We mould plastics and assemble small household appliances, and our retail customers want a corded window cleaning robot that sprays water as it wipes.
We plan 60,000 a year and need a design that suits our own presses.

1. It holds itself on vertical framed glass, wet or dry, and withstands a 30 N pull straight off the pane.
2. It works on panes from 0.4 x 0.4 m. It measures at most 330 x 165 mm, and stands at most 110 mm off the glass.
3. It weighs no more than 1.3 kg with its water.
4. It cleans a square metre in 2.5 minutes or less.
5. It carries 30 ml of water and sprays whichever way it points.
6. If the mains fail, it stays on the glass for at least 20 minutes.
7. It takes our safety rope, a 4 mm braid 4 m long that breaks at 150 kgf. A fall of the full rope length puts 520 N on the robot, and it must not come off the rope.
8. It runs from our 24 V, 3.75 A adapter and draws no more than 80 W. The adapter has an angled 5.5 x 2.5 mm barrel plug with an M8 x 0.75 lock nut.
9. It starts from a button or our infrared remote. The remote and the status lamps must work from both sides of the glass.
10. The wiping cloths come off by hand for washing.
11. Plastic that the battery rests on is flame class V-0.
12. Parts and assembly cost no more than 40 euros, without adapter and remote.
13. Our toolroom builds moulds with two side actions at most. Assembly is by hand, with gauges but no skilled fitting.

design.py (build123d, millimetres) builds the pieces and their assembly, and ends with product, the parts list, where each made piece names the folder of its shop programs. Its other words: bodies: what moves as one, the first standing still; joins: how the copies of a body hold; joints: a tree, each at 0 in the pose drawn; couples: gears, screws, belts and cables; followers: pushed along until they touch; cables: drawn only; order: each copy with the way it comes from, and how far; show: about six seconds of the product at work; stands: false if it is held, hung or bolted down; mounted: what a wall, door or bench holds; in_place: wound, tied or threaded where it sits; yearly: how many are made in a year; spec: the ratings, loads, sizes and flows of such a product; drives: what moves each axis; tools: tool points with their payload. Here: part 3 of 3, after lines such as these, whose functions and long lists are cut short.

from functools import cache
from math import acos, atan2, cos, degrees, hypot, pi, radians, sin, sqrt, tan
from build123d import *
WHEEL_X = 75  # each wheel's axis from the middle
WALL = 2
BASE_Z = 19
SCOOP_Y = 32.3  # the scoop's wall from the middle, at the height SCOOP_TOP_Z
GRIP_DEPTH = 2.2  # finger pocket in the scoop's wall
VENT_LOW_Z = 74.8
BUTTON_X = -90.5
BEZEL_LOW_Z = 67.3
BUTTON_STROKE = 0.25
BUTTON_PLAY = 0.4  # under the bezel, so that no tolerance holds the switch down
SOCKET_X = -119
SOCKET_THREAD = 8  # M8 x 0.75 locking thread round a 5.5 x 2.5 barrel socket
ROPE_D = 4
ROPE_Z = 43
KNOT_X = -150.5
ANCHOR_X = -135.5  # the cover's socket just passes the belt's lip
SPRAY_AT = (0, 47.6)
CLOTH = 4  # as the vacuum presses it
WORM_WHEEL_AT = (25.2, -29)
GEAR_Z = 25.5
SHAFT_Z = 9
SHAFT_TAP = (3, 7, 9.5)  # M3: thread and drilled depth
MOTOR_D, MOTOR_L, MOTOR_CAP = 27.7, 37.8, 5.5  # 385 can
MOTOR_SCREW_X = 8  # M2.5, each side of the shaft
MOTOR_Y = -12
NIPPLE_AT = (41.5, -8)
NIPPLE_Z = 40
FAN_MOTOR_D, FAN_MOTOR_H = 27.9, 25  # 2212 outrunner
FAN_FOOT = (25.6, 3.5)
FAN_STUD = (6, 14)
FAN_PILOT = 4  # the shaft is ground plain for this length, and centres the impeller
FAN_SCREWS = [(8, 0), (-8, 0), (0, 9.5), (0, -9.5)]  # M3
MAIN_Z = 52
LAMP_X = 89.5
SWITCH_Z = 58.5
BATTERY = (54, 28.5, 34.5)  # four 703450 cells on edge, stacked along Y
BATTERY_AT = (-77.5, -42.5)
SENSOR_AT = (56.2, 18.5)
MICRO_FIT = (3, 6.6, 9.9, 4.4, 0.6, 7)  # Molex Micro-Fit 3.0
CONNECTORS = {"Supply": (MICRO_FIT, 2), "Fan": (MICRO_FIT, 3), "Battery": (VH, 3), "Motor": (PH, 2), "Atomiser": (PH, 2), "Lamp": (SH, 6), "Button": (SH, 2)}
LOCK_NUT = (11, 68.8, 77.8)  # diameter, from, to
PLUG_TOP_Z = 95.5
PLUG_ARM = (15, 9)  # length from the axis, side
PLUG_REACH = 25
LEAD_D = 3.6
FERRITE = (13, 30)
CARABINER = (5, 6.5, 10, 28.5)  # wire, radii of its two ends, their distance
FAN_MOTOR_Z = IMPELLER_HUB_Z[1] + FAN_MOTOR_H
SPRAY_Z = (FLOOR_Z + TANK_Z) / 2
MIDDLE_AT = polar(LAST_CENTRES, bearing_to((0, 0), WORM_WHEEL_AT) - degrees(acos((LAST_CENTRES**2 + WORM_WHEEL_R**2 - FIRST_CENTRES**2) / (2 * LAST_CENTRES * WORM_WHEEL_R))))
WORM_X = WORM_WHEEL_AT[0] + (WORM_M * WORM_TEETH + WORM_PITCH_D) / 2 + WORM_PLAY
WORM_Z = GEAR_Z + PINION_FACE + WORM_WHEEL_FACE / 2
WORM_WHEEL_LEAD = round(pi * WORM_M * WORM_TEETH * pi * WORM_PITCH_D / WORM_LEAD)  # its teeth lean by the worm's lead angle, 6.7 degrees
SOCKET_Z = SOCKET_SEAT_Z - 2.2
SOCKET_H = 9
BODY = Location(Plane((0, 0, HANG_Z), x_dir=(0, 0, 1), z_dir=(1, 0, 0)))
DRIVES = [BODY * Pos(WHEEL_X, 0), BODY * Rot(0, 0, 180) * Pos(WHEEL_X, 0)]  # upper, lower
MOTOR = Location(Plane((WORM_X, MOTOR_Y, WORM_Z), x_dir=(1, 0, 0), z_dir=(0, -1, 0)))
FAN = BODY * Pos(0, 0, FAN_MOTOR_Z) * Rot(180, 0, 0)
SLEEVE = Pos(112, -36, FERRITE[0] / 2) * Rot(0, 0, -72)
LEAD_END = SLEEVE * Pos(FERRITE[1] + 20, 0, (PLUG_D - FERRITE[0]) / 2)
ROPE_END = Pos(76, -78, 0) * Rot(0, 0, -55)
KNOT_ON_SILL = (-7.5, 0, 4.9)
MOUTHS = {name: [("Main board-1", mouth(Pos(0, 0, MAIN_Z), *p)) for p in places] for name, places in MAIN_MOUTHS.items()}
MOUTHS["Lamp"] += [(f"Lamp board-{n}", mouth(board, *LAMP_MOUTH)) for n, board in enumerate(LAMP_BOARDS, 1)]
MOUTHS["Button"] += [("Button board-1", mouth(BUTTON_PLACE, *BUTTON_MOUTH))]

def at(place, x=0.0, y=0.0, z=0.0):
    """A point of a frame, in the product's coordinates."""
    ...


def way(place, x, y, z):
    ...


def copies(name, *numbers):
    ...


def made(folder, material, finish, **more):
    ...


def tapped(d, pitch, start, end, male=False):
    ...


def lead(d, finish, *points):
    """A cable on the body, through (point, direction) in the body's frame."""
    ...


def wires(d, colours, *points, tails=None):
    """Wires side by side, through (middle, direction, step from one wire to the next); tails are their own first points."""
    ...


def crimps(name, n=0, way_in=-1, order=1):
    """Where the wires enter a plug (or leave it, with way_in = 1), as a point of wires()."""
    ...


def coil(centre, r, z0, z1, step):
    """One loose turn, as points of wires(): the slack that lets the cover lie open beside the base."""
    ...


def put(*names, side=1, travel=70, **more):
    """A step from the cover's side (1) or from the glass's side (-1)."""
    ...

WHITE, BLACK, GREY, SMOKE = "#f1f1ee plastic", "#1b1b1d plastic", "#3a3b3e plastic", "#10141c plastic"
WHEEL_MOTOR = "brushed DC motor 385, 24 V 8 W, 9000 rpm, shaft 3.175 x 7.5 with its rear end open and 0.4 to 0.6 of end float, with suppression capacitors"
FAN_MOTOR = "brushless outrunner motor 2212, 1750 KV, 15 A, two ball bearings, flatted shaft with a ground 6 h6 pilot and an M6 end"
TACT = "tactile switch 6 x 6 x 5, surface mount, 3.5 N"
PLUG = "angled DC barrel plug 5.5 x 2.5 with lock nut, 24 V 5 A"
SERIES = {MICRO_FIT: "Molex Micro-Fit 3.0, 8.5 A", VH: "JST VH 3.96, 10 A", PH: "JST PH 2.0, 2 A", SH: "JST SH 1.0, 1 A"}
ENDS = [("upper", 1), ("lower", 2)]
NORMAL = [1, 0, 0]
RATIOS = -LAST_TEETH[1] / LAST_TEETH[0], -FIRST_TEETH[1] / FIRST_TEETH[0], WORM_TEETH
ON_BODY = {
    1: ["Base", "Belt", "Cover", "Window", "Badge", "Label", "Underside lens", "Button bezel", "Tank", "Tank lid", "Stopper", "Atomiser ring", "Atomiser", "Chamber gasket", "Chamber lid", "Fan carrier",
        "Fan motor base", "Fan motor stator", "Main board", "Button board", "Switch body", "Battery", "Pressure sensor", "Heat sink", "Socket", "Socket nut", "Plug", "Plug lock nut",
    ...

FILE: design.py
BODY_COPIES = [copy for count, names in ON_BODY.items() for name in names for copy in copies(name, *range(1, count + 1))]
PAIRS = [(f"{name} header-{n}", f"{name} plug-{n}", board, place) for name, mouths in MOUTHS.items() for n, (board, place) in enumerate(mouths, 1)]
BODY_COPIES += [copy for pair in PAIRS for copy in pair[:2]]


def populated(board, *more, side=1):
    """A board with the parts that are soldered to it."""
    return {"group": board, "steps": [{"put": [board]}, put([head for head, _, on, _ in PAIRS if on == board], *more, side=side)]}


def plugged(board, *only):
    """The plugs on a board, or only those named."""
    return [{"put": [plug], "from": way(BODY * place, 1, 0, 0), "travel": round(CONNECTORS[plug.split()[0]][0][2] + 1)}
            for _, plug, on, place in PAIRS if on == board and (not only or plug in only)]


def wheel_body(n):
    return [f"{name}-{n}" for name in ("Pad", "Pad ring", "Wheel", "Wheel screw", "Wheel shaft", "Output gear")] + copies("Bearing inner ring", 2 * n - 1, 2 * n)


def drive_steps(n):
    """One wheel drive: built up on its lid, greased, shut, run in, and then screwed to the base as a unit."""
    along = way(DRIVES[n - 1] * MOTOR, 0, 0, 1)
    pair = lambda name: copies(name, 2 * n - 1, 2 * n)
    lower, upper = zip(pair("Bearing outer ring"), pair("Bearing inner ring"))
    return [
        {"group": f"worm {n}", "steps": [  # the press goes through the inner ring only
            {"put": [f"Worm-{n}"]}, {"put": [f"Worm bearing outer ring-{n}", f"Worm bearing inner ring-{n}"], "from": along, "travel": 10}]},
        {"group": f"motor {n}", "steps": [  # the shaft's rear end is backed; the gauge puts the bearing in its pocket's place, with the rotor in the middle of its float
            {"put": [f"Wheel motor-{n}", f"Wheel motor shaft-{n}"]}, {"put": [f"@worm {n}"], "from": along, "travel": 30}]},
        {"group": f"shaft {n}", "steps": [{"put": [f"Wheel shaft-{n}"]}, put(f"Output gear-{n}"), put(upper), put(lower, side=-1)]},
        {"group": f"drive {n}", "steps": [
            {"put": [f"Gear lid-{n}"]}, put(pair("Gear pin"), side=-1), put(f"@motor {n}", side=-1), {"put": pair("Motor screw"), "from": along, "travel": 40},
            put(f"Worm wheel-{n}", side=-1, travel=30, lead=WORM_WHEEL_LEAD, at=at(DRIVES[n - 1], *WORM_WHEEL_AT, GEAR_Z)), put(f"@shaft {n}", side=-1), put(f"Middle gear-{n}", side=-1),
            put(f"Gear case-{n}", side=-1), put(pair("Gear case screw"), side=-1)]},  # the grease goes on both pins, the worm and all teeth before the case
        put(f"Shaft gasket-{n}"), put(f"@drive {n}"), put(copies("Drive screw", *range(4 * n - 3, 4 * n + 1))),
    ]


X, Y, Z = Vector(1, 0, 0), Vector(0, 1, 0), Vector(0, 0, 1)
RUN_Z = 56.5  # the leads pass over the fan housing at this height
TAG_Y, TAG_Z = MOTOR_Y + MOTOR_L + 3.8, WORM_Z + 1.2  # the wheel motors' terminals
NEAR_TAG, FAR_TAG = WHEEL_X + WORM_X - 9, WHEEL_X + WORM_X + 9
RIBBON = ["red", "black", "white", "blue", "orange", "brown"]
ACROSS = Vector(-1, 1, 0).normalized()
TUBE_FROM, TUBE_TO = Vector(*NIPPLE_AT, MAIN_Z + 11.5), Vector(*SENSOR_AT, MAIN_Z + 11.5)

HARNESS = [
    *wires(1.8, ["red", "black"], ((SOCKET_X + 0.6, 0, SOCKET_Z - 9), X, 5 * Y), ((-107, 6, 53), X + Y, 2.2 * ACROSS), ((-94, 19.5, 51), X + 0.6 * Y, 2.2 * ACROSS),
           *coil((-72, 39), 16, 50.5, RUN_Z, 2), ((-36, 28, RUN_Z), X, 2 * Y), ((25, 28, RUN_Z), X, 2 * Y), crimps("Supply", order=-1)),
    *wires(1.8, ["black", "yellow", "red"], ((BATTERY_AT[0] + BATTERY[0] / 2, -34, 52), X, 2 * Y), ((-33, -31.1, RUN_Z), X, 2 * Y), ((22, -31.1, RUN_Z), X, 2 * Y), crimps("Battery", order=-1)),
    *wires(1.3, ["black", "red"], ((-88, -22, 54), X, 1.5 * Y), ((-45, -26.4, RUN_Z), X, 1.5 * Y), ((10, -26.4, RUN_Z), X, 1.5 * Y), crimps("Motor", 1, order=-1),
           tails=[[((-NEAR_TAG, -TAG_Y, TAG_Z), Z), ((-NEAR_TAG, -TAG_Y + 2, 46), Z + 0.3 * Y)], [((-FAR_TAG, -TAG_Y, TAG_Z), Z), ((-FAR_TAG, -TAG_Y + 1, 46), Z + 0.3 * Y), ((-114, -22, 54), X)]]),
    *wires(1.3, ["black", "red"], ((78.5, 46, 44.5), Y, 2 * X), ((78.5, 52, 50.4), Z, 2 * X), ((78.5, 46, 56.35), -Y, 2 * X), crimps("Motor", 0, order=-1),
           tails=[[((NEAR_TAG, TAG_Y, TAG_Z), -X), ((88, 32, 42), 0.4 * Y - X)], [((FAR_TAG, TAG_Y, TAG_Z), Y - X + Z), ((114, 32.5, 42), -X), ((90, 34, 43), 0.3 * Y - X)]]),
    *wires(1.5, ["blue", "yellow", "red"], ((6.7, 6.7, FAN_MOTOR_Z - 4), X + Y + 1.1 * Z, 1.6 * ACROSS), ((11.2, 11.2, FAN_MOTOR_Z + 3), Z + 0.15 * (X + Y), 1.6 * ACROSS),
           ((20, 13, 80), X - 0.15 * Y, 1.6 * Y), ((29, 9.5, 68), -Z + 0.2 * X, 1.8 * Y), crimps("Fan", order=-1)),
    *wires(0.8, ["black", "white"], crimps("Button", 1, 1), *coil((-50, 0), 16, 59, 63, 1), ((0, -23.4, RUN_Z), X, Y), ((25, -11, RUN_Z), X + Y, ACROSS), ((41, -2.8, 55.05), X, Y), crimps("Button", order=-1)),
    *wires(0.9, ["red", "black"], ((SPRAY_AT[0] + 6.5, SPRAY_AT[1], SPRAY_Z - 0.8), X, 1.1 * Y), ((SPRAY_AT[0] + 13, SPRAY_AT[1], SPRAY_Z - 0.8), X, 1.1 * Y), ((36, 41.5, 23), X, 1.1 * Y),
           ((54, 44.7, 26), X + 0.3 * Z, 1.1 * Y), ((68, 51, 47), Z, -1.5 * X), crimps("Atomiser")),
    *wires(0.8, RIBBON, crimps("Lamp", 2, 1), ((LAMP_X, 45, 62.95), Y, -X), ((LAMP_X, 59, 49), -Z, -X), ((LAMP_X, 59, 31), -Z, -X), ((LAMP_X, 54, 26), -Y, -X), ((LAMP_X, 49, 31), Z, -X),
           ((LAMP_X, 49, 51), Z, -X), ((LAMP_X, 45, 55.05), -Y, -X), crimps("Lamp", 0)),  # this loop lets the cover be lifted
    *wires(0.8, RIBBON, crimps("Lamp", 3, 1), ((38, -48.5, 33), Z, -Y), ((38, -46.5, 47), Z, -Y), ((48, -45.5, RUN_Z), X, -Y), ((62, -52, 55.5), X, -Y), crimps("Lamp", 1)),
    lead(4, "clear", ((*NIPPLE_AT, NIPPLE_Z - 0.5), Z), (TUBE_FROM, Z), ((TUBE_FROM + TUBE_TO) / 2 + Z * (TUBE_TO - TUBE_FROM).length / 2, TUBE_TO - TUBE_FROM), (TUBE_TO, -Z)),  # no cable, but a silicone tube of 2 bore, stretched over the chamber's and the sensor's nipples
]
LEAD_Z = PLUG_TOP_Z - PLUG_ARM[1] / 2
POWER_LEAD = lead(LEAD_D, "black rubber", ((SOCKET_X - PLUG_REACH, 0, LEAD_Z), -X), ((-190, 0, 86), -X), ((-240, 2, 95), 0.15 * Z - X))
POWER_LEAD["through"] += [["lower wheel", at(place, x), way(place, 1, 0, 0)] for place, x in ((SLEEVE, 0), (SLEEVE, FERRITE[1]), (LEAD_END, 0))]
ROPE = lead(ROPE_D, "#b5603a cord", ((KNOT_X, 0, ROPE_Z), -X), ((KNOT_X - 8, 0, ROPE_Z), -X), ((-230, 14, 44), 0.25 * Y - X))
ROPE["through"] += [["lower wheel", at(ROPE_END, *p), way(ROPE_END, 1, 0, 0)] for p in (KNOT_ON_SILL, (-CARABINER[0] / 2 + 0.5, 0, 4.4))]


product = {
    "name": "Twin-disc window cleaning robot",
    "yearly": 60000,
    "pieces": {
        "Base": made("base", "PC-ABS V0", "#26272a plastic"),
        "Belt": made("belt", "ABS", WHITE),
        "Cover": made("cover", "PC-ABS V0", WHITE),  # for the rope pin's socket
        "Window": made("window", "PC", SMOKE),
        "Badge": made("badge", "PC", BLACK),
        "Label": made("label", "PET", BLACK),
        "Underside lens": made("lens", "PC", SMOKE),
        "Button bezel": made("bezel", "ABS", BLACK),
        "Button": made("button", "ABS", WHITE),
        "Tank": made("tank", "ABS", "#161d2b plastic"),
        "Tank lid": made("tank_lid", "ABS", "#161d2b plastic"),
        "Stopper": made("stopper", "silicone", "black rubber"),
        "Atomiser ring": made("atomiser_ring", "silicone", "white rubber"),
        "Wick": made("wick", "felt", "white felt"),
        "Wick mat": made("wick_mat", "felt", "white felt"),
        "Chamber gasket": made("chamber_gasket", "foam", "black foam"),
        "Chamber lid": made("chamber_lid", "ABS", GREY),
        "Fan carrier": made("fan_carrier", "PA6-GF30", BLACK),
        "Impeller": made("impeller", "PA6-GF30", "#b9b4a4 plastic"),
        "Impeller shroud": made("shroud", "PA6-GF30", "#b9b4a4 plastic"),
        "Wheel seal": made("wheel_seal", "foam", "dark grey foam"),
        "Seal ring": made("seal_ring", "PTFE", "white plastic"),
        "Shaft gasket": made("shaft_gasket", "foam", "black foam"),
        "Gear case": made("gear_case", "PA6-GF30", GREY),
        "Gear lid": made("gear_lid", "PA6-GF30", GREY),
        "Worm": made("worm", "brass C360", "brass"),
        "Worm wheel": made("worm_wheel", "PA6", "#e3d9b8 plastic"),
        "Middle gear": made("middle_gear", "acetal (POM)", "white plastic"),
        "Output gear": made("output_gear", "PA6-GF30", "#b9b4a4 plastic"),
        "Wheel shaft": made("wheel_shaft", "stainless steel 303", "stainless steel", threads=[tapped(3, 0.5, (0, 0, SHAFT_Z), (0, 0, SHAFT_Z + SHAFT_TAP[1]))]),
        "Wheel": made("wheel", "PBT-GF30", BLACK),
        "Pad ring": made("pad_ring", "PP", BLACK),
        "Battery pad": made("battery_pad", "silicone foam V0", "black foam"),
        "Main board": made("main_board", "FR4", "green"),
        "Lamp board": made("lamp_board", "FR4", "green"),
        "Button board": made("button_board", "FR4", "green"),
        "Pad": {"bought": "microfibre cleaning pad 144 with elastic hem", "material": "fabric", "finish": "#8d8c89 fabric", "grams": 16},
        "Atomiser": {"bought": "ultrasonic piezo mesh atomiser disc 16, 110 kHz 1.5 W", "material": "stainless steel 304", "finish": "stainless steel", "grams": 0.6},
        "Wheel motor": {"bought": WHEEL_MOTOR, "material": "steel", "finish": "zinc steel", "grams": 75, "threads": [tapped(2.5, 0.45, (x, 0, 0), (x, 0, -3)) for x in (MOTOR_SCREW_X, -MOTOR_SCREW_X)]},
        "Wheel motor shaft": {"bought": WHEEL_MOTOR, "material": "steel", "finish": "steel", "grams": 3},
        "Fan motor base": {"bought": FAN_MOTOR, "material": "aluminium 7075", "finish": "black anodised", "grams": 7.4, "threads": [tapped(3, 0.5, (*p, 0), (*p, FAN_FOOT[1])) for p in FAN_SCREWS]},
        "Fan motor stator": {"bought": FAN_MOTOR, "material": "copper on silicon steel", "finish": "copper", "grams": 22.3},
        "Fan motor rotor": {"bought": FAN_MOTOR, "material": "aluminium and steel", "finish": "grey anodised", "grams": 23.3, "threads": [tapped(6, 1, (0, 0, FAN_MOTOR_H + FAN_PILOT), (0, 0, FAN_MOTOR_H + FAN_STUD[1]), True)]},
        "Impeller nut": {"bought": "ISO7040 M6"},
        "Gear pin": {"bought": "ISO2338 5x22"},
        "Anchor pin": {"bought": "hardened dowel pin 5 m6 x 35, steel, ISO 8734", "material": "hardened steel", "finish": "steel", "grams": 5.4},
        "Bearing outer ring": {"bought": "BEARING 688"},  # 2RS: the lower one's seals close the shaft's way into the vacuum; balls and seals are not drawn
        "Bearing inner ring": {"bought": "BEARING 688"},
        "Worm bearing outer ring": {"bought": "BEARING 683"},
        "Worm bearing inner ring": {"bought": "BEARING 683"},
        "Switch body": {"bought": TACT, "material": "PA6", "finish": "black plastic", "grams": 0.25},
        "Switch plunger": {"bought": TACT, "material": "POM", "finish": "grey plastic", "grams": 0.03},
        "Battery": {"bought": "lithium polymer pack 4S 14.8 V 1.3 Ah, 10 C, with protection board and thermistor", "material": "lithium polymer", "finish": "#2a5db0 plastic", "grams": 108},
        "Heat sink": {"bought": "stick-on heat sink 20 x 20 x 4 with thermal tape", "material": "aluminium 6063-T6", "finish": "black anodised", "grams": 2.2},
        "Pressure sensor": {"bought": "pressure sensor XGZP6859D, -10 kPa, I2C", "material": "PPS", "finish": "black plastic", "grams": 0.3},
        **{f"{name} {half}": {"bought": f"{kind} {ways} way, {SERIES[series]}", "material": "PA6", "finish": "black plastic" if series == MICRO_FIT else "#eee8d5 plastic", "grams": round(0.07 * ways * series[0], 2)}
           for name, (series, ways) in CONNECTORS.items() for half, kind in (("header", "side-entry connector header"), ("plug", "crimp connector plug"))},
        "Socket": {"bought": "DC barrel panel socket 5.5 x 2.5, locking, M8 x 0.75 with a flat, 24 V 5 A", "material": "brass", "finish": "nickel", "grams": 5, "threads": [tapped(SOCKET_THREAD, 0.75, (0, 0, 0), (0, 0, SOCKET_H), True)]},
        "Socket nut": {"bought": "thin panel nut M8x0.75, hexagon 10, 2 thick, brass", "material": "brass", "finish": "nickel", "grams": 0.6, "threads": [tapped(SOCKET_THREAD, 0.75, (0, 0, 0), (0, 0, 2))]},
        "Plug": {"bought": PLUG, "material": "PVC", "finish": "black plastic", "grams": 6},
        "Plug lock nut": {"bought": PLUG, "material": "brass", "finish": "nickel", "grams": 3, "threads": [tapped(SOCKET_THREAD, 0.75, (0, 0, LOCK_NUT[1] - SOCKET_Z), (0, 0, SOCKET_H + 1))]},
        "Adapter plug": {"bought": "straight DC barrel plug 5.5 x 2.5, 24 V 5 A", "material": "PVC", "finish": "black plastic", "grams": 4},
        "Ferrite sleeve": {"bought": "moulded ferrite sleeve 13 x 30 on the lead", "material": "ferrite in PVC", "finish": "black plastic", "grams": 8},
        "Carabiner": {"bought": "steel snap hook 5 x 50", "material": "steel", "finish": "zinc steel", "grams": 16},
        "Rope knot": {"bought": "braided safety rope 4 mm, 150 kgf, figure-eight knot", "material": "polyester cord", "finish": "#b5603a cord", "grams": 0.5},
        "Rope hitch": {"bought": "braided safety rope 4 mm, 150 kgf, figure-eight loop", "material": "polyester cord", "finish": "#b5603a cord", "grams": 1},
        **{name: {"bought": "TAPPING 2.9x13"} for name in ("Case screw", "Drive screw")},
        **{name: {"bought": "TAPPING 2.9x9.5"} for name in ("Chamber screw", "Carrier screw", "Main board screw", "Tank screw")},
        **{name: {"bought": "TAPPING 2.2x6.5"} for name in ("Small board screw", "Gear case screw")},
        # These three have a locking patch on their threads, which the names leave out
        "Motor screw": {"bought": "ISO7045 M2.5x5"},
        "Fan motor screw": {"bought": "ISO7045 M3x6"},
        "Wheel screw": {"bought": "ISO7045 M3x8"},
    },
    "bodies": {
        "lower wheel": wheel_body(2),
        "body": BODY_COPIES,
        "upper wheel": wheel_body(1),
        "fan": ["Fan motor rotor-1", "Impeller-1", "Impeller shroud-1", "Impeller nut-1"],
        "button": ["Button-1"],
        "plunger": ["Switch plunger-1"],
        **{f"{end} {body}": [f"{name}-{n}" for name in names] for end, n in ENDS for body, names in (("middle gear", ["Middle gear"]), ("worm wheel", ["Worm wheel"]), ("rotor", ["Wheel motor shaft", "Worm", "Worm bearing inner ring"]))},
    },
    "joins": [
        *[[name, "Cover-1", "glue"] for name in ("Window-1", "Badge-1", "Label-1", "Button bezel-1")],
        *[[name, "Base-1", "glue"] for name in ("Underside lens-1", "Wheel seal-1", "Wheel seal-2")],
        ["Battery pad-1", "Battery-1", "glue"], ["Battery pad-2", "Base-1", "glue"],
        ["Heat sink-1", "Main board-1", "glue"],
        ["Impeller-1", "Fan motor rotor-1", "press"],
        ["Tank lid-1", "Tank-1", "weld"], ["Impeller shroud-1", "Impeller-1", "weld"],  # ultrasonic: an energy director on the tank's lid, a shear joint in the shroud
        ["Stopper-1", "Tank lid-1", "press"],  # its bead also catches under the lid
        ["Atomiser ring-1", "Tank-1", "press"], ["Wick mat-1", "Tank-1", "press"],
        ["Rope hitch-1", "Anchor pin-1", "linked"],  # the pin goes through the rope's fixed eye, and is captive between base and cover
        ["Switch body-1", "Button board-1", "solder"], ["Pressure sensor-1", "Main board-1", "solder"],
        *[join for head, plug, board, _ in PAIRS for join in ([head, board, "solder"], [plug, head, "press"])],  # Micro-Fit plugs latch, JST plugs have a friction lock
        *[[f"Gear pin-{k}", f"Gear lid-{(k + 1) // 2}", "press"] for k in range(1, 5)],
        *[[f"Bearing inner ring-{k}", f"Wheel shaft-{(k + 1) // 2}", "press"] for k in range(1, 5)],
        *[join for _, n in ENDS for join in (
            [f"Worm-{n}", f"Wheel motor shaft-{n}", "press"], [f"Worm bearing inner ring-{n}", f"Worm-{n}", "press"], [f"Pad ring-{n}", f"Wheel-{n}", "snap"])],
    ],
    "joints": [
        {"name": "lower wheel", "type": "hinge", "on": "lower wheel", "moves": "body", "at": at(DRIVES[1], z=BASE_Z), "axis": [-1, 0, 0]},
        {"name": "upper wheel", "type": "hinge", "on": "body", "moves": "upper wheel", "at": at(DRIVES[0], z=BASE_Z), "axis": NORMAL},
        {"name": "fan", "type": "hinge", "on": "body", "moves": "fan", "at": at(FAN), "axis": way(FAN, 0, 0, 1)},
        {"name": "button", "type": "slide", "on": "body", "moves": "button", "at": at(BODY, BUTTON_X, 0, BEZEL_LOW_Z), "axis": [-1, 0, 0], "range": [-BUTTON_PLAY, BUTTON_STROKE]},
        {"name": "plunger", "type": "slide", "on": "body", "moves": "plunger", "at": at(BODY, BUTTON_X, 0, SWITCH_Z), "axis": [-1, 0, 0], "range": [0, BUTTON_STROKE]},
        *[joint for end, n in ENDS for joint in (
            {"name": f"{end} middle gear", "type": "hinge", "on": "body", "moves": f"{end} middle gear", "at": at(DRIVES[n - 1], *MIDDLE_AT, GEAR_Z), "axis": NORMAL},
            {"name": f"{end} worm wheel", "type": "hinge", "on": "body", "moves": f"{end} worm wheel", "at": at(DRIVES[n - 1], *WORM_WHEEL_AT, GEAR_Z), "axis": NORMAL},
            {"name": f"{end} rotor", "type": "hinge", "on": "body", "moves": f"{end} rotor", "at": at(DRIVES[n - 1] * MOTOR), "axis": way(DRIVES[n - 1] * MOTOR, 0, 0, 1)})],
    ],
    "followers": [{"joint": "plunger", "between": ["Switch plunger-1", "Button-1"], "toward": -1}],  # the switch's own dome returns both
    "couples": [couple for end, n in ENDS for couple in (
        {"follows": f"{end} middle gear", "drive": f"{end} wheel", "ratio": RATIOS[0], "between": [f"Middle gear-{n}", f"Output gear-{n}"]},
        {"follows": f"{end} worm wheel", "drive": f"{end} middle gear", "ratio": RATIOS[1], "between": [f"Worm wheel-{n}", f"Middle gear-{n}"]},
        {"follows": f"{end} rotor", "drive": f"{end} worm wheel", "ratio": RATIOS[2], "between": [f"Worm-{n}", f"Worm wheel-{n}"]})],
    # Wheels: 8 mN m at 7200 rpm, 6 W, through 260.4 to 1 at 52% efficiency with grease, gives 1.08 N m; the bridges' limit of 0.7 A sets the peak.
    # Fan: 22000 rpm takes 13.6 V and 3 A, 41 W, which the battery gives too; the blade tips run at 72 m/s, and impeller and vanes pull 2.8 kPa at 4 l/s, and 3 kPa sealed.
    "drives": [
        *[{"joint": f"{end} wheel", "by": [f"Wheel motor-{n}", f"Wheel motor shaft-{n}"], "rated": 1.05, "peak": 1.9, "speed": 165} for end, n in ENDS],
        {"joint": "fan", "by": ["Fan motor stator-1", "Fan motor rotor-1"], "rated": 0.025, "peak": 0.04, "speed": 132000},
    ],
    "tools": [{"on": "Tank-1", "at": at(BODY, *SPRAY_AT, BASE_Z), "payload_kg": 0.03}],  # the spray's outlet; the payload is the water in the tank
    # Rails: 24 V 3.75 A from the adapter, through plug, socket and a 5 A fuse; 14.8 V 7 A from the battery, through a 10 A plug, AWG 20 wires and a 7 A fuse,
    #   when the mains fail: the wheels then stop, and 3 A hold the full suction for 23 minutes.
    #   Either feeds the motor rail through diodes; 3.3 V 0.2 A and the 16.8 V 0.28 A charger come from two step-down converters. The charger pauses whenever the wheels together draw more than 25 W.
    # Wheel motors: a DRV8870 each, limited to 0.7 A, on two AWG 24 wires; their current tells the window frame. No brakes or encoders: the worms and the motors' own friction hold.
    # Fan motor: DRV8316 on a heat sink, under sensorless vector control by an STM32G431, 5.1 A rated and 7.8 A peak, on three AWG 20 wires. Atomiser: 110 kHz flyback stage, on two wires.
    # Button: two wires; it pulls both wheel bridges' reference to ground, and the fan runs on so that the robot stays on the glass.
    # Lamps and remote receivers: six wires to each lamp board. Pressure sensor: on the main board, with a tube to the chamber; when suction falls, the wheels stop and the sounder gives the alarm. Gyro and sounder: on the main board.
    "cables": [*HARNESS, POWER_LEAD, ROPE],
    "order": [
        {"put": ["Base-1"]},
        put("Underside lens-1", copies("Wheel seal", 1, 2), side=-1),
        populated("Lamp board-2", side=-1), put("@Lamp board-2"), *plugged("Lamp board-2"), put(copies("Small board screw", 5, 6)),
        *drive_steps(1), *drive_steps(2),
        put("Chamber gasket-1"), put("Chamber lid-1"), put(copies("Chamber screw", 1, 2, 3, 4)),
        {"group": "impeller", "steps": [{"put": ["Impeller-1"]}, put("Impeller shroud-1", side=-1)]},
        {"group": "fan", "steps": [{"put": ["Fan carrier-1"]}, put("Fan motor base-1", "Fan motor stator-1", "Fan motor rotor-1", side=-1), put(copies("Fan motor screw", 1, 2, 3, 4)), put("@impeller", side=-1), put("Impeller nut-1", side=-1)]},
        put("@fan"),  # it comes balanced: its supplier spins it on its carrier and notches the shroud's rim, to G6.3
        put(copies("Carrier screw", 1, 2, 3, 4)),
        populated("Main board-1", "Pressure sensor-1"), {"group": "controller", "steps": [{"put": ["@Main board-1"]}, put("Heat sink-1", side=-1)]},
        put("@controller"), put(copies("Main board screw", 1, 2, 3, 4)),
        put("Battery pad-2"), put("Battery-1"), put("Battery pad-1"), put("Belt-1"), {"put": ["Rope hitch-1"], "in_place": "threaded"}, put("Anchor pin-1"),
        {"group": "atomiser", "steps": [{"put": ["Atomiser ring-1"]}, put("Atomiser-1", travel=10)]},
        {"group": "tank", "steps": [{"put": ["Tank-1"]}, put("Wick mat-1"), put("Tank lid-1"), put("Wick-1", side=-1), put("@atomiser", side=-1)]},
        put("@tank"), put(copies("Tank screw", 1, 2)),
        *plugged("Main board-1", "Fan plug-1", *copies("Motor plug", 1, 2), "Atomiser plug-1", "Lamp plug-2"),
        populated("Button board-1", "Switch body-1", "Switch plunger-1"), populated("Lamp board-1"),
        {"group": "cover", "steps": [
            {"put": ["Cover-1"]}, put("Window-1", "Badge-1", "Label-1", "Button bezel-1"),
            put("Button-1", "Socket-1", side=-1), put("Socket nut-1"), put("@Lamp board-1", side=-1), put("@Button board-1", side=-1), put(copies("Small board screw", 1, 2, 3, 4), side=-1),
            *plugged("Lamp board-1"), *plugged("Button board-1")]},
        *plugged("Main board-1", "Supply plug-1", "Button plug-1", "Lamp plug-1", "Battery plug-1"),
        put("@cover"), put(copies("Case screw", *range(1, 9)), side=-1),
        put(copies("Seal ring", 1, 2), side=-1), put(copies("Wheel", 1, 2), side=-1), put(copies("Wheel screw", 1, 2), side=-1),
        *[step for _, n in ENDS for step in ({"group": f"pad {n}", "steps": [{"put": [f"Pad ring-{n}"]}, put(f"Pad-{n}", side=-1)]}, put(f"@pad {n}", side=-1))],
        put("Stopper-1"), put("Plug-1", "Plug lock nut-1"),
        {"put": ["Ferrite sleeve-1", "Adapter plug-1", "Carabiner-1"], "from": [0, 0, 1], "travel": 20},  # sleeve and far plug come moulded on the lead
        {"put": ["Rope knot-1"], "in_place": "tied"},
    ],
    "show": [
        {"move": {"button": BUTTON_STROKE}, "light": True, "seconds": 0.3},
        {"move": {"button": 0, "fan": 720}, "seconds": 0.7},
        {"move": {"lower wheel": 35, "upper wheel": 180, "fan": 2160}, "seconds": 1.4, "steady": True},
        {"move": {"lower wheel": -35, "upper wheel": -200, "fan": 4680}, "seconds": 2.4, "steady": True},
        {"move": {"lower wheel": 0, "upper wheel": 0, "fan": 6120}, "seconds": 1.4, "steady": True},
    ],
    "stands": False,
    "mounted": ["Pad-2"],  # held on the glass by the vacuum, not by screws
    "spec": {
        "grams": 1100, "volts": 24, "watts": 80,
        "loads": [{"on": "Anchor pin-1", "newtons": 520, "way": [0, 0, -1], "at": at(BODY, ANCHOR_X, 0, ROPE_Z)}],  # a fall of one rope's length
        # The pressure is suction, under that of the room
        "flows": [{"of": "air", "bar": 0.03, "in": at(drive, 0, 25, CLOTH + 1), "out": at(BODY, 0, -SCOOP_Y + GRIP_DEPTH + WALL / 2, VENT_LOW_Z + 3), "bore": 2} for drive in DRIVES],
    },
}
